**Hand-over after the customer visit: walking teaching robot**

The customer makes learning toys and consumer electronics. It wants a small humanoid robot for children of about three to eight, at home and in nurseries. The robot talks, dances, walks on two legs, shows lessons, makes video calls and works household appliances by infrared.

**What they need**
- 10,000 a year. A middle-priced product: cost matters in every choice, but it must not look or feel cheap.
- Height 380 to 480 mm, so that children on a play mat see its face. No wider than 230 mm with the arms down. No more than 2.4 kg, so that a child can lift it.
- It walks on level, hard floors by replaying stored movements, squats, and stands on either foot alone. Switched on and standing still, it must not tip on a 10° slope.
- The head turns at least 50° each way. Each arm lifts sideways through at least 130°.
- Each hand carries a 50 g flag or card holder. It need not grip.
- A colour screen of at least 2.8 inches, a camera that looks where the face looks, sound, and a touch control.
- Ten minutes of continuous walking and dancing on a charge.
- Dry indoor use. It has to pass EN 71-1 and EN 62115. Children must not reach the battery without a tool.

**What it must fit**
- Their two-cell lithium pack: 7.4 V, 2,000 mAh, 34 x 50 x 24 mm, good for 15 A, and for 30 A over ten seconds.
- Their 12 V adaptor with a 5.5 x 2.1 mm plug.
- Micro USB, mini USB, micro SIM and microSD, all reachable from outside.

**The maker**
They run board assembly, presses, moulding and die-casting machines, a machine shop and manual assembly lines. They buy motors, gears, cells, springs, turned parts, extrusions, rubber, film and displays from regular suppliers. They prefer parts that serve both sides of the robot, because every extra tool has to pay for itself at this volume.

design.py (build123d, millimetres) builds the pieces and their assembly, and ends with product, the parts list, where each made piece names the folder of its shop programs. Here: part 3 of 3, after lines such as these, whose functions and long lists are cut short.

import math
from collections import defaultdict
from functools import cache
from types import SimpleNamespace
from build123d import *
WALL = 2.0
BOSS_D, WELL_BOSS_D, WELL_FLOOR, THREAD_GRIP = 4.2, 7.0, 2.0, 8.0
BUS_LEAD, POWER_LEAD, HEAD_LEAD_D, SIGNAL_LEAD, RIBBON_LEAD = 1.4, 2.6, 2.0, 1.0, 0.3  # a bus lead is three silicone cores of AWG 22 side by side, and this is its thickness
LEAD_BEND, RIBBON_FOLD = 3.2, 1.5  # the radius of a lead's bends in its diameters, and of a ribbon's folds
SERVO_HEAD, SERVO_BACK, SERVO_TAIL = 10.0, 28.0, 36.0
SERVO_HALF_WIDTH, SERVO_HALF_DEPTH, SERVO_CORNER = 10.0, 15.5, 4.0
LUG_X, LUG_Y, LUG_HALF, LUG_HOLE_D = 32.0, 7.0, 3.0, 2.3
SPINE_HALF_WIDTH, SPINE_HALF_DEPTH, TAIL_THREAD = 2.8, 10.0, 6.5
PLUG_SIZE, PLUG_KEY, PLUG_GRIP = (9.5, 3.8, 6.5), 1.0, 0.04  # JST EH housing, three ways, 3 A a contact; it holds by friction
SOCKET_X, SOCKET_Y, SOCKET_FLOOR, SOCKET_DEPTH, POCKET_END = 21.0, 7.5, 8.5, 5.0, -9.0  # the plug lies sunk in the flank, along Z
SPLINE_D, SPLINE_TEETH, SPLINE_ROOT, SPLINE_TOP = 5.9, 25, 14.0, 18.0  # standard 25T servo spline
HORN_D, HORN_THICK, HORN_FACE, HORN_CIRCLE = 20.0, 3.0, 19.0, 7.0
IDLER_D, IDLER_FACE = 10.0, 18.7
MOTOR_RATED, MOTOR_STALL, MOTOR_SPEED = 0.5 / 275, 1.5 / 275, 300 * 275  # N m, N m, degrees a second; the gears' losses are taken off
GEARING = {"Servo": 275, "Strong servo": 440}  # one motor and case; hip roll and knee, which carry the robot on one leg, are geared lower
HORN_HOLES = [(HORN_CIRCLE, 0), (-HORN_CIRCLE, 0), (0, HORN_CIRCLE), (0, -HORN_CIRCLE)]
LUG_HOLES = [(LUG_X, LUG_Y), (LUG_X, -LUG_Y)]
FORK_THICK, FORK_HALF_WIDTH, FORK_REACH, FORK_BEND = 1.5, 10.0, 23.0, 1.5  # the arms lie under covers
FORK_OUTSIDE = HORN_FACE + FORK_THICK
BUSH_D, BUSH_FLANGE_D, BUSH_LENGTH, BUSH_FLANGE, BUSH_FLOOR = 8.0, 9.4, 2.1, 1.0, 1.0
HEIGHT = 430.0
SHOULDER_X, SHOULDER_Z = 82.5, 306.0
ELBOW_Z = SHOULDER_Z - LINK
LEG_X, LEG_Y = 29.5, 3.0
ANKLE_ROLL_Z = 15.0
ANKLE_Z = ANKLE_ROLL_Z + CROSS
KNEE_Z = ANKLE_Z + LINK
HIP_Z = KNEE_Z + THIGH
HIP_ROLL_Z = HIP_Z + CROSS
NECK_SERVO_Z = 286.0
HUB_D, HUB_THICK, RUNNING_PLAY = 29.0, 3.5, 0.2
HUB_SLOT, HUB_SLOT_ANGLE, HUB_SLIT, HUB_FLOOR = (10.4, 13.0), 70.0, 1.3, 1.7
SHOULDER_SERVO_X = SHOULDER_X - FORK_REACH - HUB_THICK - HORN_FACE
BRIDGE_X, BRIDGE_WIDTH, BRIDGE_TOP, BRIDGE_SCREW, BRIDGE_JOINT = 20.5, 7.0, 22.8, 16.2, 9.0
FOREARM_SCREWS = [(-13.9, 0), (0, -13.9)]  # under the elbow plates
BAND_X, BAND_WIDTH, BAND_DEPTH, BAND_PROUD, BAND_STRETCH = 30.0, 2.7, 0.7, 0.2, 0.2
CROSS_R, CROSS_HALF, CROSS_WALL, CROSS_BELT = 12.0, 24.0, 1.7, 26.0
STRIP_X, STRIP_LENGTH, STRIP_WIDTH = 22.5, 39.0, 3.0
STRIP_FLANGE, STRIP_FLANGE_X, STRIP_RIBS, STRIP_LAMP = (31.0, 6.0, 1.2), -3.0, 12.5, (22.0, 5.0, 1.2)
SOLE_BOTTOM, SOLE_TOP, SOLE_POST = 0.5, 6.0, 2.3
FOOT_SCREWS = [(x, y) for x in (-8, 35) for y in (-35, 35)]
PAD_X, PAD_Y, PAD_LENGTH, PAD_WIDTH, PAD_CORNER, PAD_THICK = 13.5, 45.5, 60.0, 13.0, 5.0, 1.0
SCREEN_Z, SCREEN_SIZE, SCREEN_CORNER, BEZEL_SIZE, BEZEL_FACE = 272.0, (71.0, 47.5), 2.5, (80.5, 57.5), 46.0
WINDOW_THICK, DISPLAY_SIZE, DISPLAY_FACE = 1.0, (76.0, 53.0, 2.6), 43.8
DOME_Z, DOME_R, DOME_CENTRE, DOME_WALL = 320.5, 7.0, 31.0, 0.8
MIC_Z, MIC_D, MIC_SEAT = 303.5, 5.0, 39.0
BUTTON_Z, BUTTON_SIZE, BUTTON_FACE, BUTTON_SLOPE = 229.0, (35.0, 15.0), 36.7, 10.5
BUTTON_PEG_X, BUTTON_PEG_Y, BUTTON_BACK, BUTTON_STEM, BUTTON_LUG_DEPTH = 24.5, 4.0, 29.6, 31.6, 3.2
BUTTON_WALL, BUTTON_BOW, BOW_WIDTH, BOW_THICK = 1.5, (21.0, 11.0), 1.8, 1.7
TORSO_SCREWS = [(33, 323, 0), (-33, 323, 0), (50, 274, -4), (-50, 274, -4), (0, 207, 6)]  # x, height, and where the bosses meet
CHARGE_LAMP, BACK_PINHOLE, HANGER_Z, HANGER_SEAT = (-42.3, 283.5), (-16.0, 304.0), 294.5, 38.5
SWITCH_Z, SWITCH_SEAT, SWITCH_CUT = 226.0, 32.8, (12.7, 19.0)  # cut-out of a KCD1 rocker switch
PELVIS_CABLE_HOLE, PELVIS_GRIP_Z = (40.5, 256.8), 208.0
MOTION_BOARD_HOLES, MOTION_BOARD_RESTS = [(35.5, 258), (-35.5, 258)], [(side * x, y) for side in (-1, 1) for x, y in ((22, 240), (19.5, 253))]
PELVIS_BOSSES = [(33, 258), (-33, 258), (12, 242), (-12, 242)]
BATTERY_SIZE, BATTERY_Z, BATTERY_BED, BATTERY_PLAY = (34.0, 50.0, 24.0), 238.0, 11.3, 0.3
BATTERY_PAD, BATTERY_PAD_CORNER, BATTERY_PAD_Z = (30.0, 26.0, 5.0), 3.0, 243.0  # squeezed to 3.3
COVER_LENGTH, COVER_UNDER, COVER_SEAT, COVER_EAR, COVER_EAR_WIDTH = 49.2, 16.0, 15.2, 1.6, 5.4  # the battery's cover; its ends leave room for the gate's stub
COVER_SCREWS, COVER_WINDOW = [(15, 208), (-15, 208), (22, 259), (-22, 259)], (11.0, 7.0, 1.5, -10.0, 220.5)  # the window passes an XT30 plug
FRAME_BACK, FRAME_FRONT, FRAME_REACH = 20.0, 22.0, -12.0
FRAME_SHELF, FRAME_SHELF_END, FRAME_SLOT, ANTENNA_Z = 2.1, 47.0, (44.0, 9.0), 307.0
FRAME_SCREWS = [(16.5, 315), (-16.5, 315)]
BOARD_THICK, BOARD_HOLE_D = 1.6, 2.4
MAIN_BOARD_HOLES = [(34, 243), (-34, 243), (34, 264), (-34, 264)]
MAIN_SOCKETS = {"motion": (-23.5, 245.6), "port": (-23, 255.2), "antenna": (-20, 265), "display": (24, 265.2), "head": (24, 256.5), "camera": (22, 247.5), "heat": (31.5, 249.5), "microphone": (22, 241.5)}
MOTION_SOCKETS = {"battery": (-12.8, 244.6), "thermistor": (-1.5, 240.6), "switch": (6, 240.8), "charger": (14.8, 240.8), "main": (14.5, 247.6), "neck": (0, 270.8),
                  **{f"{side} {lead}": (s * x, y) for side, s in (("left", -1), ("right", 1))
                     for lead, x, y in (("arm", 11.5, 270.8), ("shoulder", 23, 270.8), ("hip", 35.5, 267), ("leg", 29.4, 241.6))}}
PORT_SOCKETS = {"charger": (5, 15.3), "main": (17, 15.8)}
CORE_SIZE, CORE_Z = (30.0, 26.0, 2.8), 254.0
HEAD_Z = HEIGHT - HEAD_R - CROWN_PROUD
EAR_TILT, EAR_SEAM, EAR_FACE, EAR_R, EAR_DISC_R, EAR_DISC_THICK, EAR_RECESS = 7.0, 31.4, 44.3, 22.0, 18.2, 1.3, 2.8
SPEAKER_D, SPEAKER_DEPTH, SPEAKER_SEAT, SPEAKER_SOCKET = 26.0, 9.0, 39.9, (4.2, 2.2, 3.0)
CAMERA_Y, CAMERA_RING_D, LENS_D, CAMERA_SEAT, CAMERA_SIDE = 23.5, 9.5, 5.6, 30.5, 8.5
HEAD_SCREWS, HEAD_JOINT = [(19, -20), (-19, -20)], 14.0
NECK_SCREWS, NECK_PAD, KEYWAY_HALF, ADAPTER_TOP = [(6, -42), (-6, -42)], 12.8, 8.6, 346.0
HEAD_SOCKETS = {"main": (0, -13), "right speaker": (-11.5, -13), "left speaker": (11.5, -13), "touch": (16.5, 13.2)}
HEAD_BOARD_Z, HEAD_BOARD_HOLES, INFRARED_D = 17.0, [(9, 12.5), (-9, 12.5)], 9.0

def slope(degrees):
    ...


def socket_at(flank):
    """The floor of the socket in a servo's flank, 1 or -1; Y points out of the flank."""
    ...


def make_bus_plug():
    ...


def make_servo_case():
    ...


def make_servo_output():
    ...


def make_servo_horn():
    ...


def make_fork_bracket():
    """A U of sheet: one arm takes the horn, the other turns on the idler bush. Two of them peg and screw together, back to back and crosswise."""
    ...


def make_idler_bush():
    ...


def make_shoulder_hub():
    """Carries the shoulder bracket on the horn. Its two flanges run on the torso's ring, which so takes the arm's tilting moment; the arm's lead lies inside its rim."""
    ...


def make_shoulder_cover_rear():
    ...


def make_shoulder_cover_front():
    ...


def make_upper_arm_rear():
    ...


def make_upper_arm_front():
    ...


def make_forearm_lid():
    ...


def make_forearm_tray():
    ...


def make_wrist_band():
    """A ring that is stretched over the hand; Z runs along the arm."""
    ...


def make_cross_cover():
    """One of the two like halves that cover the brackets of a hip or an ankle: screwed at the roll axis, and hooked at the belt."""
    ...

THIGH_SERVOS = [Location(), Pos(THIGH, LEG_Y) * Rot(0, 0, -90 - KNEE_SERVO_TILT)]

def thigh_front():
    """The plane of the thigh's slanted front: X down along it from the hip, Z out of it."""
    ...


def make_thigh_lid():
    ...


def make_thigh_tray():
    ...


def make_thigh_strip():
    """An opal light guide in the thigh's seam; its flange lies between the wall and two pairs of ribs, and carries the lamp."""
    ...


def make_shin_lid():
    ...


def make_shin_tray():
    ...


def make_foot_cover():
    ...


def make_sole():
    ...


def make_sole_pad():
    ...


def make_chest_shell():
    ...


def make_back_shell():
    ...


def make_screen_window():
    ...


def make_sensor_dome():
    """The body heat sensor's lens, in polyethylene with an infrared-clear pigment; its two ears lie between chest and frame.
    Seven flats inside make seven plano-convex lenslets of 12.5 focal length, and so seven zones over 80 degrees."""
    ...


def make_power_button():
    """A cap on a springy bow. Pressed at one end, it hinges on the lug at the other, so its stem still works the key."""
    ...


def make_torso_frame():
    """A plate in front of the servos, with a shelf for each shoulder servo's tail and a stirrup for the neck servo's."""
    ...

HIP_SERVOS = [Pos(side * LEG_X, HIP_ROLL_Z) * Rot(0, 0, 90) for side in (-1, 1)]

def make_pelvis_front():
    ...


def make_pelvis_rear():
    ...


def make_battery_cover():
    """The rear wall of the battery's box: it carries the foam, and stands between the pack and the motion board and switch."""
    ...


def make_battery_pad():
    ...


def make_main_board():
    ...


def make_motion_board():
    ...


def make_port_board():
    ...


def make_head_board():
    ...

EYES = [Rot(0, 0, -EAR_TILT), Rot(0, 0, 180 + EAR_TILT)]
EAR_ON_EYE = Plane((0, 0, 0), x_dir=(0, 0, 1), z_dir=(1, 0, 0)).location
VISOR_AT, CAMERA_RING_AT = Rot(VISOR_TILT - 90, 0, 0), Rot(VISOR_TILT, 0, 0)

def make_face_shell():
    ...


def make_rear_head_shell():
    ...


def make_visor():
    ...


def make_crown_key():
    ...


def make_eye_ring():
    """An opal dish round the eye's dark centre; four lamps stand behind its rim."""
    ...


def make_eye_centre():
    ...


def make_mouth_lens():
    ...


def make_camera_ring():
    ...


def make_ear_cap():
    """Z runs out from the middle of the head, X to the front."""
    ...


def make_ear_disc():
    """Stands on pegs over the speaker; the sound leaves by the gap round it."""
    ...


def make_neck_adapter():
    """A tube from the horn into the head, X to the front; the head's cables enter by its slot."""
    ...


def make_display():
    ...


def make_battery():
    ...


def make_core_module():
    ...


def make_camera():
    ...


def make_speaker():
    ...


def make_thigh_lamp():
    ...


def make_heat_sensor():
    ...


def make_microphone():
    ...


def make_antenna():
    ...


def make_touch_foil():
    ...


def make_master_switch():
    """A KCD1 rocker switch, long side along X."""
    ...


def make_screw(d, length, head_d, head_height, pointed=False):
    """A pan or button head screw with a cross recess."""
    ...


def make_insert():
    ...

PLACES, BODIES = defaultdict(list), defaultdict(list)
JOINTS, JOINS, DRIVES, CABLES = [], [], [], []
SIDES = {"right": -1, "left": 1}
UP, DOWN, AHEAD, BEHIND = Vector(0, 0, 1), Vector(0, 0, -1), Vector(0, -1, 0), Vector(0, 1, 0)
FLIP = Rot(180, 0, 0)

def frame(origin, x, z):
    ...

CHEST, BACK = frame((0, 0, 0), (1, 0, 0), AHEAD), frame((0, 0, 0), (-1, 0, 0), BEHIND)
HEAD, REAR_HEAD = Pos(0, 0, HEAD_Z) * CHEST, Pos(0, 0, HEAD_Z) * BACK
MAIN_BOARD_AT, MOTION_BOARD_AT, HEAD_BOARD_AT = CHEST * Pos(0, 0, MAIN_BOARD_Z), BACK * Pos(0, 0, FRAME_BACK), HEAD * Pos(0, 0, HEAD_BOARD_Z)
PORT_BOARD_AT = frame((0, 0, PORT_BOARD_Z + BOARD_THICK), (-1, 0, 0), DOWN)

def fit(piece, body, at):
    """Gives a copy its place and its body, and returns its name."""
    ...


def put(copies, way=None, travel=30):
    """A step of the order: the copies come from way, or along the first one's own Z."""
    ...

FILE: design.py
def fasten(piece, body, at, spots, z, travel=25):
    """A step that drives like screws at the spots of a face."""
    return put([fit(piece, body, at * Pos(x, y, z)) for x, y in spots], travel=travel)


def aside(name, steps, way, travel):
    """Two steps: a group is built aside, and brought in."""
    return [{"group": name, "steps": steps}, put("@" + name, way, travel)]


def joined(a, b, how):
    JOINS.append([a, b, how])
    return a


def axis(name, on, moves, centre, about, limits, tail, horn, fork, case_on, kind="Servo", **after):
    """A driven joint, with its servo. case_on is the body that carries the case; the other one carries the output."""
    turned_body = moves if case_on == on else on
    case_at, out_at = frame(centre, tail, horn), frame(centre, fork, horn)
    unit = [fit(f"{kind} case", case_on, case_at), fit(f"{kind} output", turned_body, out_at)]
    disc = fit("Servo horn", turned_body, out_at)
    JOINTS.append({"name": name, "type": "hinge", "on": on, "moves": moves, "at": list(centre), "axis": list(about), "range": list(limits), **after})
    ratio = GEARING[kind]
    DRIVES.append({"joint": name, "by": unit, "rated": round(MOTOR_RATED * ratio, 2), "peak": round(MOTOR_STALL * ratio, 2), "speed": MOTOR_SPEED // ratio})
    return SimpleNamespace(name=name + " servo", copy=unit[0], case=case_at, out=out_at, case_on=case_on, out_on=turned_body, steps=[{"put": unit}, put(disc, travel=8)])


def socket_facing(servo, toward):
    return servo.case * socket_at(1 if servo.case.y_axis.direction.dot(toward) > 0 else -1)


def plug_in(servo, *flanks):
    """Steps that lay a lead's plug into the pocket of each flank named, and push it home."""
    sockets = [socket_facing(servo, toward) for toward in flanks]
    return [{"put": [joined(fit("Bus plug", servo.case_on, at), servo.copy, "press")],
             "path": [list(at.z_axis.direction * -(SOCKET_DEPTH + 0.3)), list(at.y_axis.direction * 6)]} for at in sockets]


def tail_screws(servo, through):
    """Two screws into a servo's tail, through a wall of that thickness."""
    return fasten("Screw M2x8" if through > FORK_THICK else "Screw M2x6", servo.case_on, servo.case * Plane.YZ.location, HORN_HOLES[2:], SERVO_TAIL + through, 9)


def lug_screws(servo, shell_at):
    return fasten("Tapping screw 2.2x16", servo.case_on, shell_at, LUG_HOLES, LUG_HALF + WELL_FLOOR, 35)


def fork_on(servo):
    return fit("Fork bracket", servo.out_on, servo.out)


def pivot(servo, spots=HORN_HOLES):
    """Fixes a fork bracket to a servo: the horn's centre screw, screws round it, and the idler bush opposite."""
    idler = servo.out * FLIP * Pos(0, 0, IDLER_FACE)
    return [fasten("Screw M3x6", servo.out_on, servo.out, [(0, 0)], HORN_FACE, 10), fasten("Screw M2x5", servo.out_on, servo.out, spots, FORK_OUTSIDE, 8),
            put(fit("Idler bush", servo.case_on, idler), travel=5), fasten("Idler screw", servo.case_on, idler, [(0, 0)], BUSH_FLOOR, 9)]


def cross_brackets(roll, pitch):
    """Two brackets back to back: their pegs locate them, and two screws from each side go into the other's collars."""
    base, roll.fork, pitch.fork = roll.out * Plane.YZ.offset(FORK_REACH).location, fork_on(roll), fork_on(pitch)
    return [{"put": [roll.fork]}, put(pitch.fork, base.z_axis.direction, 10),
            fasten("Screw M2x5", roll.out_on, base, HORN_HOLES[:2], FORK_THICK, 8), fasten("Screw M2x5", roll.out_on, base * FLIP, HORN_HOLES[2:], FORK_THICK, 8)]


def cross_covers(piece, roll, pitch):
    """Both halves hook behind the pitch bracket. The one on the horn's side shares two of the horn's screws; the other is screwed to the roll bracket."""
    halves = ((roll.out, "Screw M2x8"), (roll.out * FLIP, "Tapping screw 2.2x8"))
    return [step for at, screw in halves for step in (put(joined(fit(piece, roll.out_on, at), pitch.fork, "snap"), travel=40), fasten(screw, roll.out_on, at, HORN_HOLES[2:], CROSS_HALF, 11))]

def arm(side, s):
    """The shoulder pitch servo, and the steps that hang the arm on it. The arm's lead is then pressed into the hub, and plugged into the motion board."""
    shoulder, upper, fore = (f"{side} {link}" for link in ("shoulder", "upper arm", "forearm"))
    out, sideways = Vector(s, 0, 0), Vector(0, -s, 0)
    top, elbow_at = Vector(s * SHOULDER_X, 0, SHOULDER_Z), Vector(s * SHOULDER_X, 0, ELBOW_Z)
    pitch = axis(f"{side} shoulder pitch", "torso", shoulder, Vector(s * SHOULDER_SERVO_X, 0, SHOULDER_Z), (-1, 0, 0), (-120, 120), DOWN, out, UP, "torso")
    roll = axis(f"{side} shoulder roll", shoulder, upper, top, sideways, (0, 150), DOWN, BEHIND, -out, upper)
    elbow = axis(f"{side} elbow", upper, fore, elbow_at, sideways, (-80, 80), DOWN, BEHIND, UP, fore, after={f"{side} shoulder roll": 70})
    hand = frame(elbow_at, DOWN, -sideways)
    band = fit("Wrist band", fore, frame(elbow_at + DOWN * (BAND_X - BAND_WIDTH / 2), BEHIND, DOWN))
    tray = fit("Forearm tray", fore, hand)
    forearm = [*elbow.steps, *plug_in(elbow, -out), put(tray), put(joined(fit("Forearm lid", fore, hand), tray, "glue"), sideways),
               fasten("Tapping screw 2.2x9.5", fore, hand * FLIP, [(x, -y) for x, y in FOREARM_SCREWS], WELL_FLOOR, 28), {"put": [band], "in_place": "opened"}]
    limb = [*roll.steps, put(fork_on(elbow), DOWN, 10), tail_screws(roll, FORK_THICK), *aside(fore, forearm, DOWN, 40), *pivot(elbow), *plug_in(roll, out, -out),
            put(fit("Upper arm front", upper, roll.case * FLIP)), put(fit("Upper arm rear", upper, roll.case)), lug_screws(roll, roll.case)]
    steps = [fasten("Screw M3x6", shoulder, pitch.out, [(0, 0)], HORN_FACE, 10), put(fit("Shoulder hub", shoulder, pitch.out * Pos(0, 0, HORN_FACE)), travel=8),
             fasten("Screw M2x5", shoulder, pitch.out, HORN_HOLES[:2], HORN_FACE + HUB_FLOOR, 9), put(fork_on(roll), out, 10),
             fasten("Screw M2x8", shoulder, pitch.out, HORN_HOLES[2:], HORN_FACE + HUB_THICK + FORK_THICK, 11), *aside(upper, limb, out, 40), *pivot(roll, HORN_HOLES[:2]),
             put(fit("Shoulder cover rear", shoulder, roll.out)), fasten("Screw M2x6", shoulder, roll.out, HORN_HOLES[2:], FORK_OUTSIDE + 1.5, 12),
             put(fit("Shoulder cover front", shoulder, roll.out * FLIP)), fasten("Tapping screw 2.2x9.5", shoulder, roll.out, [(BRIDGE_X, BRIDGE_SCREW), (BRIDGE_X, -BRIDGE_SCREW)], WELL_FLOOR - BRIDGE_JOINT, 45)]
    return SimpleNamespace(root=pitch, roll=roll, elbow=elbow, steps=steps)


def leg(side, s):
    """The hip roll servo, and the steps that hang the leg on it. The leg's two leads are laid in as it is built, and plugged into the motion board last."""
    hip, thigh, shin, ankle, foot = (f"{side} {link}" for link in ("hip", "thigh", "shin", "ankle", "foot"))
    out, sideways, left = Vector(s, 0, 0), Vector(0, -s, 0), Vector(1, 0, 0)
    spot = lambda y, z: Vector(s * LEG_X, y, z)
    thigh_at, shin_at, foot_at = frame(spot(0, HIP_Z), DOWN, left), frame(spot(LEG_Y, ANKLE_Z), UP, left), frame(spot(LEG_Y, 0), out, UP)
    room = {**{f"{each} shoulder roll": 70 for each in SIDES}, **{f"{other} hip roll": 15 for other in SIDES if other != side}}  # the arms and the other leg make way
    roll = axis(f"{side} hip roll", "torso", hip, spot(0, HIP_ROLL_Z), sideways, (-10, 45), UP, AHEAD, DOWN, "torso", "Strong servo", after=room)
    pitch = axis(f"{side} hip pitch", hip, thigh, spot(0, HIP_Z), -left, (-40, 72), DOWN, out, UP, thigh)  # forward until the thigh nears the hip cover
    knee = axis(f"{side} knee", thigh, shin, spot(LEG_Y, KNEE_Z), left, (0, 110), (thigh_at * THIGH_SERVOS[1]).x_axis.direction, out, DOWN, thigh, "Strong servo")
    ankle_pitch = axis(f"{side} ankle pitch", shin, ankle, spot(LEG_Y, ANKLE_Z), -left, (-50, 50), UP, out, DOWN, shin)
    ankle_roll = axis(f"{side} ankle roll", ankle, foot, spot(LEG_Y, ANKLE_ROLL_Z), sideways, (-25, 25), out, AHEAD, UP, foot)
    sole = fit("Sole", foot, foot_at)
    pads = [joined(fit("Sole pad", foot, foot_at * Pos(PAD_X, y, 0)), sole, "glue") for y in (-PAD_Y, PAD_Y)]
    strip_at = thigh_at * thigh_front() * Pos(STRIP_X, 0, -WALL - 0.1)
    strip, lamp_at = fit("Thigh strip", thigh, strip_at), strip_at * Pos(STRIP_FLANGE_X, 0, -STRIP_FLANGE[2])
    light = [{"put": [strip]}, put(joined(fit("Thigh lamp", thigh, lamp_at), strip, "glue"), -strip_at.z_axis.direction, 5)]
    limb = [{"put": [fit("Thigh tray", thigh, thigh_at)]}, *aside(pitch.name, pitch.steps + plug_in(pitch, BEHIND, AHEAD), left, 25), *aside(knee.name, knee.steps + plug_in(knee, UP), left, 25),
            *aside(f"{side} thigh light", light, left, 10), put(fit("Thigh lid", thigh, thigh_at)),
            lug_screws(pitch, thigh_at), lug_screws(knee, thigh_at * THIGH_SERVOS[1]),
            *aside(shin, [*ankle_pitch.steps, put(fork_on(knee), UP, 10), tail_screws(ankle_pitch, FORK_THICK)], DOWN, 40), *pivot(knee), *plug_in(ankle_pitch, BEHIND, AHEAD),
            put(fit("Shin tray", shin, shin_at), -left), put(fit("Shin lid", shin, shin_at)), lug_screws(ankle_pitch, shin_at),
            *aside(ankle, cross_brackets(ankle_roll, ankle_pitch), DOWN, 35), *pivot(ankle_pitch),
            *aside(ankle_roll.name, ankle_roll.steps, DOWN, 30), *pivot(ankle_roll, HORN_HOLES[:2]), *plug_in(ankle_roll, UP), *cross_covers("Ankle cover", ankle_roll, ankle_pitch),
            put(sole, DOWN, 20), tail_screws(ankle_roll, SOLE_POST), {"put": [fit("Foot cover", foot, foot_at)], "path": [list(UP * 22), list(out * 90)]},
            fasten("Tapping screw 2.2x9.5", foot, foot_at * FLIP, FOOT_SCREWS, WELL_FLOOR - SOLE_TOP, 15), put(pads, DOWN, 5),
            *aside(hip, cross_brackets(roll, pitch), UP, 35), *pivot(pitch)]
    steps = [*aside(f"{side} leg", limb, DOWN, 35), *pivot(roll, HORN_HOLES[:2]), *cross_covers("Hip cover", roll, pitch)]
    return SimpleNamespace(root=roll, pitch=pitch, knee=knee, ankle_pitch=ankle_pitch, ankle_roll=ankle_roll, steps=steps)


def core(neck, arms, legs):
    """The pelvis and the frame, with five servos, the battery and two boards."""
    steps = [{"put": [fit("Pelvis front", "torso", CHEST)]}]
    for limb, s in zip(legs, SIDES.values()):
        steps += aside(limb.root.name, limb.root.steps + plug_in(limb.root, Vector(s, 0, 0)), BEHIND, 25)
    steps += [put(fit("Pelvis rear", "torso", BACK)), *(lug_screws(limb.root, BACK * at) for limb, at in zip(legs, HIP_SERVOS[::-1]))]
    upper = [{"put": [plate := fit("Torso frame", "torso", CHEST)]}]
    for servo, flank, wall in ((neck, Vector(-1, 0, 0), WALL), *((limb.root, BEHIND, FRAME_SHELF) for limb in arms)):
        upper += [*aside(servo.name, servo.steps + plug_in(servo, flank), BEHIND, 55), tail_screws(servo, wall)]
    upper += [fasten("Screw M3x6", "head", neck.out, [(0, 0)], HORN_FACE, 10), put(fit("Neck adapter", "head", neck.out * Pos(0, 0, HORN_FACE)), travel=8),
              fasten("Screw M2x5", "head", neck.out, HORN_HOLES, HORN_FACE + WALL, 48)]
    upper += [put(joined(fit(piece, "torso", CHEST * Pos(0, height, FRAME_FRONT)), plate, "glue"), travel=8) for piece, height in (("Antenna", ANTENNA_Z), ("Heat sensor", DOME_Z))]
    main = fit("Main board", "torso", MAIN_BOARD_AT)
    module = joined(fit("Core module", "torso", MAIN_BOARD_AT * Pos(0, CORE_Z, BOARD_THICK)), main, "solder")
    cover = fit("Battery cover", "torso", BACK)
    foam = joined(fit("Battery pad", "torso", BACK * Pos(0, BATTERY_PAD_Z, COVER_UNDER - BATTERY_PAD[2])), cover, "glue")
    return steps + [*aside("frame", upper, AHEAD, 40), fasten("Tapping screw 2.2x8", "torso", CHEST, PELVIS_BOSSES, FRAME_FRONT, 12),
                    *aside("main board", [{"put": [main]}, put(module, travel=5)], AHEAD, 20), fasten("Tapping screw 2.2x8", "torso", MAIN_BOARD_AT, MAIN_BOARD_HOLES, BOARD_THICK, 10),
                    put(fit("Battery", "torso", BACK * Pos(0, BATTERY_Z, BATTERY_SIZE[2] / 2 - BATTERY_BED)), travel=40), *aside("battery cover", [{"put": [cover]}, put(foam, AHEAD, 5)], BEHIND, 20),
                    fasten("Tapping screw 2.2x8", "torso", BACK, COVER_SCREWS, COVER_SEAT + COVER_EAR, 12), put(fit("Motion board", "torso", MOTION_BOARD_AT), travel=20),
                    fasten("Tapping screw 2.2x8", "torso", MOTION_BOARD_AT, MOTION_BOARD_HOLES, BOARD_THICK, 10)]


def torso_shells():
    """They go on last. Each is plugged in while it lies beside the robot, and its leads' loops fold up as it closes."""
    chest, back = fit("Chest shell", "torso", CHEST), fit("Back shell", "torso", BACK)
    on_chest = lambda piece, height, z, how: joined(fit(piece, "torso", CHEST * Pos(0, height, z)), chest, how)
    front = [{"put": [chest]}, put(on_chest("Screen window", SCREEN_Z, BEZEL_FACE - WINDOW_THICK, "glue"), travel=5), put(on_chest("Display", SCREEN_Z, DISPLAY_FACE, "glue"), BEHIND, 50),
             put(on_chest("Microphone", MIC_Z, MIC_SEAT, "press"), BEHIND, 10), put(on_chest("Power button", BUTTON_Z, BUTTON_BACK, "glue"), BEHIND, 12),
             put(fit("Sensor dome", "torso", CHEST * Pos(0, DOME_Z, FRAME_FRONT)), BEHIND, 20)]
    rear = [{"put": [back]}, put(joined(fit("Hanger insert", "torso", BACK * Pos(0, HANGER_Z, HANGER_SEAT)), back, "press"), travel=10),
            put(joined(fit("Master switch", "torso", BACK * Pos(0, SWITCH_Z, SWITCH_SEAT) * Rot(0, 0, 90)), back, "snap")), put(fit("Port board", "torso", PORT_BOARD_AT), AHEAD, 40)]
    return [*aside("chest", front, AHEAD, 60), fasten("Tapping screw 2.2x9.5", "torso", BACK, FRAME_SCREWS, -FRAME_BACK, 40), *aside("back", rear, BEHIND, 60),
            put([fit("Tapping screw 2.2x9.5", "torso", BACK * Pos(x, y, WELL_FLOOR - tip)) for x, y, tip in TORSO_SCREWS], travel=50)]


def head():
    """The head is closed on the bench with its two leads hanging out of the neck; each speaker is plugged in before its ear snaps on.
    Two screws hold it on the neck, and its leads are plugged into the main board while the torso is still open."""
    face, rear, visor = fit("Face shell", "head", HEAD), fit("Rear head shell", "head", REAR_HEAD), fit("Visor", "head", HEAD * VISOR_AT)
    glued = lambda piece, at, to: joined(fit(piece, "head", at), to, "glue")
    front = [{"put": [face]}, put(glued("Mouth lens", HEAD, face), BEHIND, 10), put(glued("Touch foil", HEAD, face), DOWN, 10),
             put(glued("Camera", HEAD * Pos(0, CAMERA_Y, CAMERA_SEAT), face), BEHIND, 15)]
    steps = [{"put": [rear]}, *aside("face", [*front, put(fit("Head board", "head", HEAD_BOARD_AT), BEHIND), fasten("Tapping screw 2.2x8", "head", HEAD_BOARD_AT * FLIP, [(x, -y) for x, y in HEAD_BOARD_HOLES], 0, 10)], AHEAD, 40),
             fasten("Tapping screw 2.2x9.5", "head", REAR_HEAD, HEAD_SCREWS, WELL_FLOOR - HEAD_JOINT, 60), put(joined(visor, face, "glue"), travel=50),
             put(glued("Crown key", HEAD * VISOR_AT, face), travel=10), put(glued("Camera ring", HEAD * CAMERA_RING_AT, face), travel=12)]
    joined(visor, rear, "glue")
    for side, eye in zip(("left", "right"), EYES):
        ring, ear_at = glued("Eye ring", HEAD * eye, face), HEAD * eye * EAR_ON_EYE
        cap = joined(fit("Ear cap", "head", ear_at), face, "snap")
        joined(cap, rear, "snap")
        ear = [{"put": [cap]}, put(glued("Speaker", ear_at * Pos(0, 0, SPEAKER_SEAT), cap), -ear_at.z_axis.direction, 15),
               put(joined(fit("Ear disc", "head", ear_at * Pos(0, 0, EAR_FACE - EAR_DISC_THICK)), cap, "glue"), travel=6)]
        steps += [*aside(f"{side} ear", ear, ear_at.z_axis.direction, 20), put(ring, travel=25), put(glued("Eye centre", HEAD * eye, ring), travel=8)]
    return [*aside("closed head", steps, UP, 25), fasten("Tapping screw 2.2x8", "head", REAR_HEAD, NECK_SCREWS, NECK_PAD + WELL_FLOOR, 15)]


def cable(d, *runs, cores=3, finish="black rubber"):
    """A cable along runs of (body, origin, corners from it). Each corner is a round bend."""
    spots = [(body, Vector(origin) + Vector(offset)) for body, origin, offsets in runs for offset in offsets]
    ways = [(b - a).normalized() for (_, a), (_, b) in zip(spots, spots[1:])]
    radius, through = max(LEAD_BEND * d, RIBBON_FOLD), [(*spots[0], ways[0])]
    for (body, spot), into, onward in zip(spots[1:], ways, ways[1:]):
        reach = radius * slope(into.get_angle(onward) / 2)
        crown = spot + (onward - into).normalized() * (math.hypot(radius, reach) - radius)
        through += [(body, spot - into * reach, into), (body, crown, (into + onward).normalized()), (body, spot + onward * reach, onward)]
    through.append((*spots[-1], ways[-1]))
    CABLES.append({"d": d, "cores": cores, "finish": finish, "through": [[body, [round(v, 3) for v in spot], [round(v, 4) for v in way]] for body, spot, way in through]})


def cable_pair(d, *runs, cores=3):
    """A cable on the left side, and its mirror image on the right."""
    mirrored = lambda x, y, z: (-x, y, z)
    cable(d, *runs, cores=cores)
    cable(d, *((body.replace("left", "right"), mirrored(*origin), [mirrored(*offset) for offset in offsets]) for body, origin, offsets in runs), cores=cores)


def backward(run):
    body, origin, offsets = run
    return body, origin, offsets[::-1]


def plug(board_at, socket, height, body="torso"):
    """The start of a lead that rises from a board's socket."""
    way = board_at.z_axis.direction
    return body, (board_at * Pos(*socket, BOARD_THICK)).position, [way, way * height]


def motion_plug(name, height=12.6):
    return plug(MOTION_BOARD_AT, MOTION_SOCKETS[name], height)


def main_plug(name, height=8):
    return plug(MAIN_BOARD_AT, MAIN_SOCKETS[name], height)


def pocket(servo, toward):
    """The start of a lead that leaves a servo's plug, and rises out of the pocket on to the flank."""
    at, flank = socket_facing(servo, toward), SERVO_HALF_WIDTH - SOCKET_Y + BUS_LEAD / 2 + 0.05
    return servo.case_on, (0, 0, 0), [(at * Pos(0, y, -PLUG_SIZE[2] - z)).position for y, z in ((0, 0), (0, 1.5), (flank, 9))]


def arm_leads(limb):
    """One lead feeds the shoulder pitch servo; another passes the hub to the roll servo, and goes on to the elbow."""
    shoulder, upper, fore = "left shoulder", "left upper arm", "left forearm"
    pitch, roll, elbow, out = (SHOULDER_SERVO_X, 0, SHOULDER_Z), (SHOULDER_X, 0, SHOULDER_Z), (SHOULDER_X, 0, ELBOW_Z), Vector(1, 0, 0)
    cable_pair(BUS_LEAD, motion_plug("left shoulder"), ("torso", pitch, [(-10, 34.2, -26.5), (-10, 19, -26.5)]), backward(pocket(limb.root, BEHIND)))
    cable_pair(BUS_LEAD, motion_plug("left arm"),
               ("torso", pitch, [(-22, 34.2, -26.5), (-17, 7.5, -26.5), (-17, 7.5, 11.3), (-14, -8, 11.3), (-4.5, -8, 11.3)]),
               (shoulder, pitch, [(-2, 9, 11.3), (7, 9, 11.5), (9, 0, 11.7)]), (shoulder, roll, [(-19.5, 0, 11.7), (-18, -11, 12)]),
               (upper, roll, [(-8.5, -10, 17.5), (-7.5, 0, 19.3), (10.75, 0, 9.4), (10.75, -7, -3)]), backward(pocket(limb.roll, out)))
    cable_pair(BUS_LEAD, pocket(limb.roll, -out),
               (upper, roll, [(-10.75, -7, 0), (-12, 3.5, 0), (-13, -0.5, -12), (-13.2, 12, -15), (-13.2, 12, -24.5), (-13.2, -11, -28), (-13.2, -10, -37)]),
               (fore, elbow, [(-12.5, 0, 19), (-11.5, 0, 9), (-10.75, -7, -3)]), backward(pocket(limb.elbow, -out)))


def leg_leads(limb):
    """One lead feeds the hip roll servo. Two more share a six-way plug: one for hip pitch and knee, and one for the two ankle servos."""
    hip, thigh, shin, ankle, foot = (f"left {link}" for link in ("hip", "thigh", "shin", "ankle", "foot"))
    roll, pitch, knee, low, sole = (LEG_X, 0, HIP_ROLL_Z), (LEG_X, 0, HIP_Z), (LEG_X, LEG_Y, KNEE_Z), (LEG_X, LEG_Y, ANKLE_Z), (LEG_X, LEG_Y, ANKLE_ROLL_Z)
    window, socket = (PELVIS_CABLE_HOLE[0], 0, PELVIS_CABLE_HOLE[1]), (MOTION_BOARD_AT * Pos(*MOTION_SOCKETS["left leg"], BOARD_THICK + 1.9)).position
    cable_pair(BUS_LEAD, motion_plug("left hip"), ("torso", window, [(0.8, 31, 0), (0.8, 7, 0)]), backward(pocket(limb.root, Vector(1, 0, 0))))

    def over_hip(k):
        """The two leads lie side by side; a loop under the pelvis and a bow behind the hip give them slack."""
        beside = Vector(0.8, 0, 0) * k
        return [("torso", socket + Vector(3.75 * k, 0, 0), [(0, 0, 0), (0, 0, -10)]),
                ("torso", Vector(roll) + beside, [(-11, 28.5, 9), (-20, 28, 1), (-21.5, 25, -7.8), (-21.5, 5.5, -8.3), (-21.5, 5.5, -17.6), (-23.5, -8, -17.6)]),
                (hip, Vector(pitch) + beside, [(-12.5, -8, 28.3), (-17.5, 15.3, 27.5), (-17.5, 15.3, 16.5), (-8, 17.5, 17)]),
                (thigh, Vector(pitch) + beside, [(0, 10.75, 17), (0, 10.75, 6), (6.2 * k, 10.75, -3)])]

    cable_pair(BUS_LEAD, *over_hip(-1), backward(pocket(limb.pitch, BEHIND)))
    cable_pair(BUS_LEAD, pocket(limb.pitch, AHEAD), (thigh, pitch, [(-9, -19, -25)]), backward(pocket(limb.knee, UP)))
    cable_pair(SIGNAL_LEAD, (thigh, pitch, [(0, -21.8, -20.5), (-2, -17, -22.5), (-5, -16, -28)]), backward(pocket(limb.knee, UP)), cores=2)  # the thigh's lamp
    cable_pair(BUS_LEAD, *over_hip(1), (thigh, knee, [(7, 7.75, 21), (1, 11, 10), (0, 12.8, 3), (0, 13, -4), (0, 19, -10), (10, 17, -15)]),
               (shin, low, [(0, 11.1, 38.5), (-1.5, 11.1, 31.5), (-7, 10.75, 28)]), backward(pocket(limb.ankle_pitch, BEHIND)))
    cable_pair(BUS_LEAD, pocket(limb.ankle_pitch, AHEAD), (shin, low, [(-7, -10.75, 2), (-3, -10.75, -11.3), (0, 0, -11.7), (0, 16, -11.7)]),
               (ankle, low, [(9, 17, -16), (17.3, 15.3, -15), (17.3, 15.3, -31)]), (foot, sole, [(30, 17.5, 12.5), (31.5, 7, 10.75)]), backward(pocket(limb.ankle_roll, UP)))


def torso_leads(neck):
    slot, switch, screen = (0, 0, NECK_SERVO_Z), (0, 0, SWITCH_Z), (0, 0, SCREEN_Z)
    window = (-COVER_WINDOW[3], BATTERY_SIZE[2] - BATTERY_BED, COVER_WINDOW[4])
    socket = (MOTION_BOARD_AT * Pos(*MOTION_SOCKETS["battery"], BOARD_THICK + 2.5)).position
    for finish, k in (("red rubber", -1), ("black rubber", 1)):
        cable(POWER_LEAD, ("torso", window, [(0.4 + 2.2 * k, 0, 0)]), ("torso", socket, [(2.5 * k, 0, window[2] - socket.Z), (2.5 * k, 0, 0)]), cores=1, finish=finish)
        cable(SIGNAL_LEAD, ("torso", switch, [(-2.4, 20.3, 3.5 * k), (-10.5 + k, 20.3, 3.5 * k), (-10.5 + k, 29, 7 + 3 * k)]),  # master switch
              ("torso", (k, 0, SWITCH_Z), [(-11, 33, 17), (-12, 35.5, 40), (-5, 35.5, 40)]), backward(plug(MOTION_BOARD_AT * Pos(-k, 0), MOTION_SOCKETS["switch"], 12)), cores=1, finish="red rubber")
    cable(SIGNAL_LEAD, ("torso", window, [(-4.3, 0, 2.2), (-4.3, 5.5, 2.2), (-2.3, 10, 2.2), (-2.3, 16.8, 2.2), (-1.8, 17, 20.5)]), backward(motion_plug("thermistor", 8)), cores=2)
    charger = (PORT_BOARD_AT * Pos(*PORT_SOCKETS["charger"], BOARD_THICK + 1.9)).position
    cable(BUS_LEAD, ("torso", charger, [(0, 0, 0), (11, 0, 0), (11, 20, -6.5), (11, 20, -31), (-8, 19.5, -33)]), backward(motion_plug("charger", 12)))
    cable(BUS_LEAD, motion_plug("neck"), ("torso", slot, [(-3, 34.2, -6.5), (-15, 16, -6.5), (-17, -SOCKET_X, -3), (-SOCKET_Y, -SOCKET_X, -3)]), ("torso", (0, 0, 0), [(socket_facing(neck, Vector(-1, 0, 0)) * Pos(0, 0, -PLUG_SIZE[2])).position]))
    cable(BUS_LEAD, main_plug("motion", 13), ("torso", slot, [(-20, -34, -3), (-18.5, -10, -3), (-17, 10, -8.5), (-17.3, 35.8, -8.5)]), backward(motion_plug("main")), cores=4)
    ribbon = (MAIN_BOARD_AT * Pos(*MAIN_SOCKETS["port"], BOARD_THICK + 0.9)).position
    # The leads to chest and back are 60 longer than their way, so that each shell can lie beside the robot
    folds = [(-17, -17 + 3.4 * k, z) for k in range(4) for z in ((3, 25), (25, 4.5))[k % 2]]
    cable(RIBBON_LEAD, ("torso", ribbon, [(0, 0, 0), (-6, 0, 0), (-6, -5, 5)]), ("torso", slot, [(-17, -29, 3), *folds, (-17, -1, 4.5), (-17, 3, -1.4), (-17, 15, -1.4)]), cores=14, finish="white plastic")
    cable(RIBBON_LEAD, main_plug("display", 10.8), ("torso", screen, [(-14, -36.9, -9), (-14, -40.2, -9), (20, -40.2, -2), (24, DISPLAY_SIZE[2] - DISPLAY_FACE, 2)]), cores=8, finish="white plastic")
    cable(SIGNAL_LEAD, main_plug("microphone", 6.5), ("torso", slot, [(18, -34, -36), (14.5, -36, -14), (14.5, -35, 14.5), (-15, -32, 14.5), (-15, -27, 23), (0, -26.5, MIC_Z - NECK_SERVO_Z), (0, 3 - MIC_SEAT, MIC_Z - NECK_SERVO_Z)]), cores=2)
    cable(SIGNAL_LEAD, main_plug("antenna", 5), ("torso", slot, [(-23, -30, -5), (-21, -25, 14), (-16, -22.8, ANTENNA_Z - NECK_SERVO_Z)]), cores=2)
    cable(SIGNAL_LEAD, main_plug("heat"), ("torso", slot, [(21, -33, 3), (20.5, -15, 3), (14.5, -14, 20), (8, -15, 33.5), (0, -15, 34.5), (0, -FRAME_FRONT, 34.5)]))


def head_leads():
    """Two leads rise through the neck, with a loop behind it for the head's turn."""
    slot, centre = (0, 0, NECK_SERVO_Z), (0, 0, HEAD_Z)
    socket = lambda name, height=8: plug(HEAD_BOARD_AT, HEAD_SOCKETS[name], height, "head")
    cable(HEAD_LEAD_D, main_plug("head", 8.4), ("torso", slot, [(17, -34, -12), (16.5, -34, 1.5), (15, 5, 1.5), (15, 7, 17), (13, 24, 29)]),
          ("head", slot, [(0, 24, 34), (0, 3, 34), (0, 0, 68)]), ("head", centre, [(0, -29, -26)]), backward(socket("main", 10.5)), cores=8)
    cable(BUS_LEAD, main_plug("camera"), ("torso", slot, [(28, -34.5, -28), (20, -34, -1.5), (18, 1, -1.5), (17, 8, 9), (17, 12, 21), (12, 22, 34)]),
          ("head", slot, [(0, 20, 38), (0, 6, 38), (0, 4, 66)]), ("head", centre, [(0, -10, CAMERA_Y), (0, 4.5 - CAMERA_SEAT, CAMERA_Y)]), cores=4)
    ear = HEAD * EYES[0] * EAR_ON_EYE
    speaker = [(ear * Pos(0, 0, SPEAKER_SEAT - SPEAKER_DEPTH + z)).position for z in (-7, SPEAKER_SOCKET[2])]
    cable_pair(SIGNAL_LEAD, socket("left speaker"), ("head", centre, [(10, -26.5, -20), (11, -6, -20), (12, 20, -10), (12, 20, 4), (14, 0, 4)]), ("head", (0, 0, 0), speaker), cores=2)
    cable(SIGNAL_LEAD, socket("touch"), ("head", centre, [(15, -24, 22), (11, -12, 34), (10, -8, 39.6)]), cores=1)


if __name__ == "__main__":
    BODIES["torso"] = []
    neck = axis("neck", "torso", "head", Vector(0, 0, NECK_SERVO_Z), UP, (-60, 60), AHEAD, UP, AHEAD, "torso")
    arms, legs = [arm(side, s) for side, s in SIDES.items()], [leg(side, s) for side, s in SIDES.items()]
    order = [*core(neck, arms, legs), *(step for limb in (*legs, *arms) for step in limb.steps), *head(), *torso_shells()]
    torso_leads(neck)
    head_leads()
    arm_leads(arms[1])
    leg_leads(legs[1])

    def copies(piece, shape):
        return [at * shape for at in PLACES[piece]]

    cross_cover, servo_case, servo_output = make_cross_cover(), make_servo_case(), make_servo_output()
    assembly = Compound(children=[
        *copies("Chest shell", make_chest_shell()),  # Chest shell
        *copies("Back shell", make_back_shell()),  # Back shell
        *copies("Screen window", make_screen_window()),  # Screen window
        *copies("Sensor dome", make_sensor_dome()),  # Sensor dome
        *copies("Power button", make_power_button()),  # Power button
        *copies("Torso frame", make_torso_frame()),  # Torso frame
        *copies("Pelvis front", make_pelvis_front()),  # Pelvis front
        *copies("Pelvis rear", make_pelvis_rear()),  # Pelvis rear
        *copies("Battery cover", make_battery_cover()),  # Battery cover
        *copies("Battery pad", make_battery_pad()),  # Battery pad
        *copies("Main board", make_main_board()),  # Main board
        *copies("Motion board", make_motion_board()),  # Motion board
        *copies("Port board", make_port_board()),  # Port board
        *copies("Head board", make_head_board()),  # Head board
        *copies("Neck adapter", make_neck_adapter()),  # Neck adapter
        *copies("Face shell", make_face_shell()),  # Face shell
        *copies("Rear head shell", make_rear_head_shell()),  # Rear head shell
        *copies("Visor", make_visor()),  # Visor
        *copies("Crown key", make_crown_key()),  # Crown key
        *copies("Eye ring", make_eye_ring()),  # Eye ring
        *copies("Eye centre", make_eye_centre()),  # Eye centre
        *copies("Mouth lens", make_mouth_lens()),  # Mouth lens
        *copies("Camera ring", make_camera_ring()),  # Camera ring
        *copies("Ear cap", make_ear_cap()),  # Ear cap
        *copies("Ear disc", make_ear_disc()),  # Ear disc
        *copies("Fork bracket", make_fork_bracket()),  # Fork bracket
        *copies("Idler bush", make_idler_bush()),  # Idler bush
        *copies("Shoulder hub", make_shoulder_hub()),  # Shoulder hub
        *copies("Shoulder cover front", make_shoulder_cover_front()),  # Shoulder cover front
        *copies("Shoulder cover rear", make_shoulder_cover_rear()),  # Shoulder cover rear
        *copies("Upper arm front", make_upper_arm_front()),  # Upper arm front
        *copies("Upper arm rear", make_upper_arm_rear()),  # Upper arm rear
        *copies("Forearm tray", make_forearm_tray()),  # Forearm tray
        *copies("Forearm lid", make_forearm_lid()),  # Forearm lid
        *copies("Wrist band", make_wrist_band()),  # Wrist band
        *copies("Hip cover", cross_cover),  # Hip cover
        *copies("Ankle cover", cross_cover),  # Ankle cover
        *copies("Thigh tray", make_thigh_tray()),  # Thigh tray
        *copies("Thigh lid", make_thigh_lid()),  # Thigh lid
        *copies("Thigh strip", make_thigh_strip()),  # Thigh strip
        *copies("Shin tray", make_shin_tray()),  # Shin tray
        *copies("Shin lid", make_shin_lid()),  # Shin lid
        *copies("Foot cover", make_foot_cover()),  # Foot cover
        *copies("Sole", make_sole()),  # Sole
        *copies("Sole pad", make_sole_pad()),  # Sole pad
        *copies("Servo case", servo_case),  # Servo case
        *copies("Servo output", servo_output),  # Servo output
        *copies("Strong servo case", servo_case),  # Strong servo case
        *copies("Strong servo output", servo_output),  # Strong servo output
        *copies("Bus plug", make_bus_plug()),  # Bus plug
        *copies("Servo horn", make_servo_horn()),  # Servo horn
        *copies("Battery", make_battery()),  # Battery
        *copies("Core module", make_core_module()),  # Core module
        *copies("Display", make_display()),  # Display
        *copies("Camera", make_camera()),  # Camera
        *copies("Speaker", make_speaker()),  # Speaker
        *copies("Thigh lamp", make_thigh_lamp()),  # Thigh lamp
        *copies("Heat sensor", make_heat_sensor()),  # Heat sensor
        *copies("Microphone", make_microphone()),  # Microphone
        *copies("Antenna", make_antenna()),  # Antenna
        *copies("Touch foil", make_touch_foil()),  # Touch foil
        *copies("Master switch", make_master_switch()),  # Master switch
        *copies("Hanger insert", make_insert()),  # Hanger insert
        *copies("Screw M2x5", make_screw(2, 5, 4, 1.6)),  # Screw M2x5
        *copies("Screw M2x6", make_screw(2, 6, 4, 1.6)),  # Screw M2x6
        *copies("Screw M2x8", make_screw(2, 8, 4, 1.6)),  # Screw M2x8
        *copies("Screw M3x6", make_screw(3, 6, 5.6, 2.4)),  # Screw M3x6
        *copies("Idler screw", make_screw(2.5, 6, 4.7, 1.4)),  # Idler screw
        *copies("Tapping screw 2.2x8", make_screw(2.2, 8, 4.2, 1.8, pointed=True)),  # Tapping screw 2.2x8
        *copies("Tapping screw 2.2x9.5", make_screw(2.2, 9.5, 4.2, 1.8, pointed=True)),  # Tapping screw 2.2x9.5
        *copies("Tapping screw 2.2x16", make_screw(2.2, 16, 4.2, 1.8, pointed=True)),  # Tapping screw 2.2x16
    ])

    WHITE, BLACK, GLOSS = "#f2f2f2 plastic", "#262626 plastic", "#101010 plastic"

    def made(folder, material, finish):
        return {"folder": folder, "material": material, "finish": finish}

    def tapped(d, pitch, start, end):
        return {"male": False, "d": d, "pitch": pitch, "from": list(start), "to": list(end)}

    def servo_parts(kind):
        name = (f"serial bus servo 7.4 V 1.5 A stall, {MOTOR_STALL * GEARING[kind]:.1f} N m stall, 300 degrees, brushed motor, {GEARING[kind]}:1 metal spur gears, "
                "ball bearing, potentiometer, overload cut-out")
        tail = [tapped(2, 0.4, (SERVO_TAIL, 0, z), (SERVO_TAIL - TAIL_THREAD, 0, z)) for z in (-HORN_CIRCLE, HORN_CIRCLE)]
        return {f"{kind} case": {"bought": name, "finish": BLACK, "material": "PA6-GF30", "grams": 54, "threads": [*tail, tapped(2.5, 0.45, (0, 0, -IDLER_FACE), (0, 0, 6 - IDLER_FACE))]},
                f"{kind} output": {"bought": name, "finish": "brass", "material": "brass C360", "grams": 2, "threads": [tapped(3, 0.5, (0, 0, SPLINE_TOP), (0, 0, SPLINE_TOP - 7))]}}

    both = lambda joint, value: {f"{side} {joint}": value for side in SIDES}

    key_root = BUTTON_BOW[0] + 0.5
    product = {
        "name": "Humanoid early education robot",
        "yearly": 10000,
        "pieces": {
            "Chest shell": made("chest_shell", "ABS", WHITE),
            "Back shell": made("back_shell", "ABS", WHITE),
            "Screen window": made("screen_window", "PC", "clear"),
            "Sensor dome": made("sensor_dome", "HDPE", GLOSS),
            "Power button": made("power_button", "ABS", GLOSS),
            "Torso frame": made("torso_frame", "PC-ABS", BLACK),
            "Pelvis front": made("pelvis_front", "PC-ABS", BLACK),
            "Pelvis rear": made("pelvis_rear", "PC-ABS", BLACK),
            "Battery cover": made("battery_cover", "PA6-GF30", BLACK),
            "Battery pad": made("battery_pad", "foam", "dark grey foam"),
            "Main board": made("main_board", "FR4", "green"),
            "Motion board": made("motion_board", "FR4", "green"),
            "Port board": made("port_board", "FR4", "green"),
            "Head board": made("head_board", "FR4", "green"),
            "Neck adapter": made("neck_adapter", "PC-ABS", BLACK),
            "Face shell": made("face_shell", "ABS", WHITE),
            "Rear head shell": made("rear_head_shell", "ABS", WHITE),
            "Visor": made("visor", "PC", GLOSS),
            "Crown key": made("crown_key", "PC", "#303030 plastic"),
            "Eye ring": made("eye_ring", "acrylic", "#3d8fe8 plastic"),
            "Eye centre": made("eye_centre", "acrylic", GLOSS),
            "Mouth lens": made("mouth_lens", "acrylic", GLOSS),
            "Camera ring": made("camera_ring", "ABS", "#9a9a9a plastic"),
            "Ear cap": made("ear_cap", "ABS", WHITE),
            "Ear disc": made("ear_disc", "ABS", "#cfcfcf plastic"),
            "Fork bracket": made("fork_bracket", "aluminium 5052-H32", "aluminium"),
            "Idler bush": made("idler_bush", "acetal (POM)", WHITE),
            "Shoulder hub": made("shoulder_hub", "acetal (POM)", BLACK),
            "Shoulder cover front": made("shoulder_cover_front", "ABS", BLACK),
            "Shoulder cover rear": made("shoulder_cover_rear", "ABS", BLACK),
            "Upper arm front": made("upper_arm_front", "ABS", WHITE),
            "Upper arm rear": made("upper_arm_rear", "ABS", WHITE),
            "Forearm tray": made("forearm_tray", "ABS", WHITE),
            "Forearm lid": made("forearm_lid", "ABS", WHITE),
            "Wrist band": made("wrist_band", "TPE", "black rubber"),
            "Hip cover": made("cross_cover", "ABS", BLACK),
            "Ankle cover": made("cross_cover", "ABS", WHITE),
            "Thigh tray": made("thigh_tray", "ABS", WHITE),
            "Thigh lid": made("thigh_lid", "ABS", WHITE),
            "Thigh strip": made("thigh_strip", "acrylic", "#3d8fe8 plastic"),
            "Shin tray": made("shin_tray", "ABS", BLACK),
            "Shin lid": made("shin_lid", "ABS", BLACK),
            "Foot cover": made("foot_cover", "ABS", WHITE),
            "Sole": made("sole", "ABS", BLACK),
            "Sole pad": made("sole_pad", "rubber", "black rubber"),
            **servo_parts("Servo"),
            **servo_parts("Strong servo"),
            "Bus plug": {"bought": "JST EH crimp housing, 3 ways, 3 A", "finish": WHITE, "material": "PA6", "grams": 0.3},
            "Servo horn": {"bought": "round servo horn 20 mm, 25T spline", "finish": "aluminium", "material": "aluminium 6061-T6", "grams": 2.5,
                           "threads": [tapped(2, 0.4, (x, y, HORN_FACE), (x, y, HORN_FACE - HORN_THICK)) for x, y in HORN_HOLES]},
            "Battery": {"bought": "lithium polymer battery pack 2S 7.4 V 2000 mAh, 15 A and 30 A for 10 s, with protection and balancing board, thermistor and XT30 plug", "finish": "blue plastic", "grams": 88},
            "Core module": {"bought": "Android core module 5 V 2 W with Wi-Fi and mobile radio", "finish": "steel", "grams": 7},
            "Display": {"bought": "TFT display 3.2 inch, 68 x 45 mm active, 3.3 V 0.3 W", "finish": "#2c22a8 plastic", "material": "glass", "grams": 22},
            "Camera": {"bought": "USB camera module 2 megapixel 3.3 V", "finish": GLOSS, "grams": 1},
            "Speaker": {"bought": "speaker 26 mm 8 ohm 1 W in a closed chamber", "finish": BLACK, "grams": 7},
            "Thigh lamp": {"bought": "self-adhesive LED strip 22 x 5, blue, 7.4 V 20 mA, with resistor and leads", "finish": WHITE, "grams": 0.3},
            "Heat sensor": {"bought": "passive infrared sensor module 3.3 V", "finish": "steel", "grams": 1},
            "Microphone": {"bought": "electret microphone 4 mm in a rubber boot", "finish": "black rubber", "material": "rubber", "grams": 0.2},
            "Antenna": {"bought": "self-adhesive flexible antenna 36 x 7", "finish": BLACK, "grams": 0.3},
            "Touch foil": {"bought": "self-adhesive copper foil electrode 28 x 12 with lead", "finish": "copper", "grams": 0.3},
            "Master switch": {"bought": "rocker switch KCD1 6 A, solder lugs", "finish": BLACK, "grams": 4},
            "Hanger insert": {"bought": "INSERT M3x4"},
            "Screw M2x5": {"bought": "ISO7045 M2x5"},
            "Screw M2x6": {"bought": "ISO7045 M2x6"},
            "Screw M2x8": {"bought": "ISO7045 M2x8"},
            "Screw M3x6": {"bought": "ISO7045 M3x6"},
            "Idler screw": {"bought": "ISO7380 M2.5x6"},
            "Tapping screw 2.2x8": {"bought": "TAPPING 2.2x8"},
            "Tapping screw 2.2x9.5": {"bought": "TAPPING 2.2x9.5"},
            "Tapping screw 2.2x16": {"bought": "TAPPING 2.2x16"},
        },
        "bodies": dict(BODIES),
        "joins": JOINS,
        "joints": JOINTS,
        "drives": DRIVES,
        "limbs": [{"name": "power key", "of": "Power button-1", "box": [[-key_root, -12, -10], [key_root, 12, 10]],
                   "at": [key_root, -BUTTON_BACK - BOW_THICK / 2, BUTTON_Z], "axis": [0, 0, -1], "range": [0, 1.9]}],
        "tools": [{"on": f"Forearm tray-{k + 1}", "at": [s * SHOULDER_X, 0, ELBOW_Z - 65], "payload_kg": 0.05} for k, s in enumerate(SIDES.values())],
        "balances": True,
        # Supply: the 2S pack (7.4 V, 15 A, 30 A for 10 s) -> XT30 plug -> motion board.
        # Charging: 12 V adaptor -> the port board's charger (8.4 V 1 A; it ends the charge, and reads the pack's thermistor) -> 2 A fuse -> pack.
        # Servo rail, 7.4 V, 25.5 A with all 17 servos at stall and about 7 A walking: shunt -> 60 A P-channel transistor -> eleven leads, each with a resettable 2.6 A fuse.
        #   The transistor closes softly, so that charging the rail does not pull the pack down.
        #   The controller reads the shunt and the thermistor; over 15 A or 55 C it lowers the servos' torque and sits the robot down, with the rail still on.
        #   The master switch is the stop: it cuts the controller's supply, which opens the transistor.
        # Each servo holds its own driver and potentiometer, takes 1.5 A at stall, and cuts out if it stays there. No three-wire lead feeds more than two, 3 A:
        #   neck; and on each side shoulder pitch; shoulder roll -> elbow; hip roll; hip pitch -> knee, with the thigh's lamp; ankle pitch -> ankle roll.
        # Ribs pinch each lead to a servo before it crosses a joint, and a loop or bow takes up the joint's travel.
        # 5 V 2 A: pack -> 2 A fuse -> master switch -> the motion board's converter, which stops under 6.3 V -> core module and head board
        #   (eye lamps, infrared sender, touch sensor, amplifier -> two speakers). The power key, held down, changes between standby and work.
        # 3.3 V on the motion board: controller, current gauge and tilt sensor. 3.3 V on the main board: display, camera, heat sensor, microphone, memory card.
        # There are no brakes and no fan.
        "cables": CABLES,
        "order": order,
        "show": [
            {"light": True, "seconds": 0.3},
            {"move": {"neck": 45, "left shoulder roll": 120, "left elbow": 45, "right shoulder pitch": 80}, "seconds": 1},
            {"move": {"neck": -45, "left elbow": -30, "right shoulder roll": 30, "right elbow": -60}, "seconds": 0.8},
            {"move": {"neck": 0, **both("shoulder pitch", 85), **both("shoulder roll", 10), **both("elbow", -20), **both("hip pitch", 40), **both("knee", 75), **both("ankle pitch", 35)}, "seconds": 1.2},
            {"move": {**both("shoulder pitch", 0), **both("shoulder roll", 85), **both("elbow", 0), **both("hip pitch", 0), **both("knee", 0), **both("ankle pitch", 0)}, "seconds": 1},
            {"move": {"left hip roll": 14, "right hip roll": -10, "left ankle roll": -14, "right ankle roll": 10, "left elbow": 60, "right elbow": -60}, "seconds": 0.8},
            {"move": {"left hip pitch": 45, "left knee": 60, "left ankle pitch": 15, "right shoulder pitch": 50, "left shoulder pitch": -40}, "seconds": 0.8},
            {"move": {joint["name"]: 0 for joint in JOINTS}, "seconds": 1},
        ],
        "spec": {"size": [206, None, HEIGHT], "grams": 2100, "volts": 7.4, "loads": [{"joint": drive["joint"], "newton_metres": drive["peak"]} for drive in DRIVES]},
    }
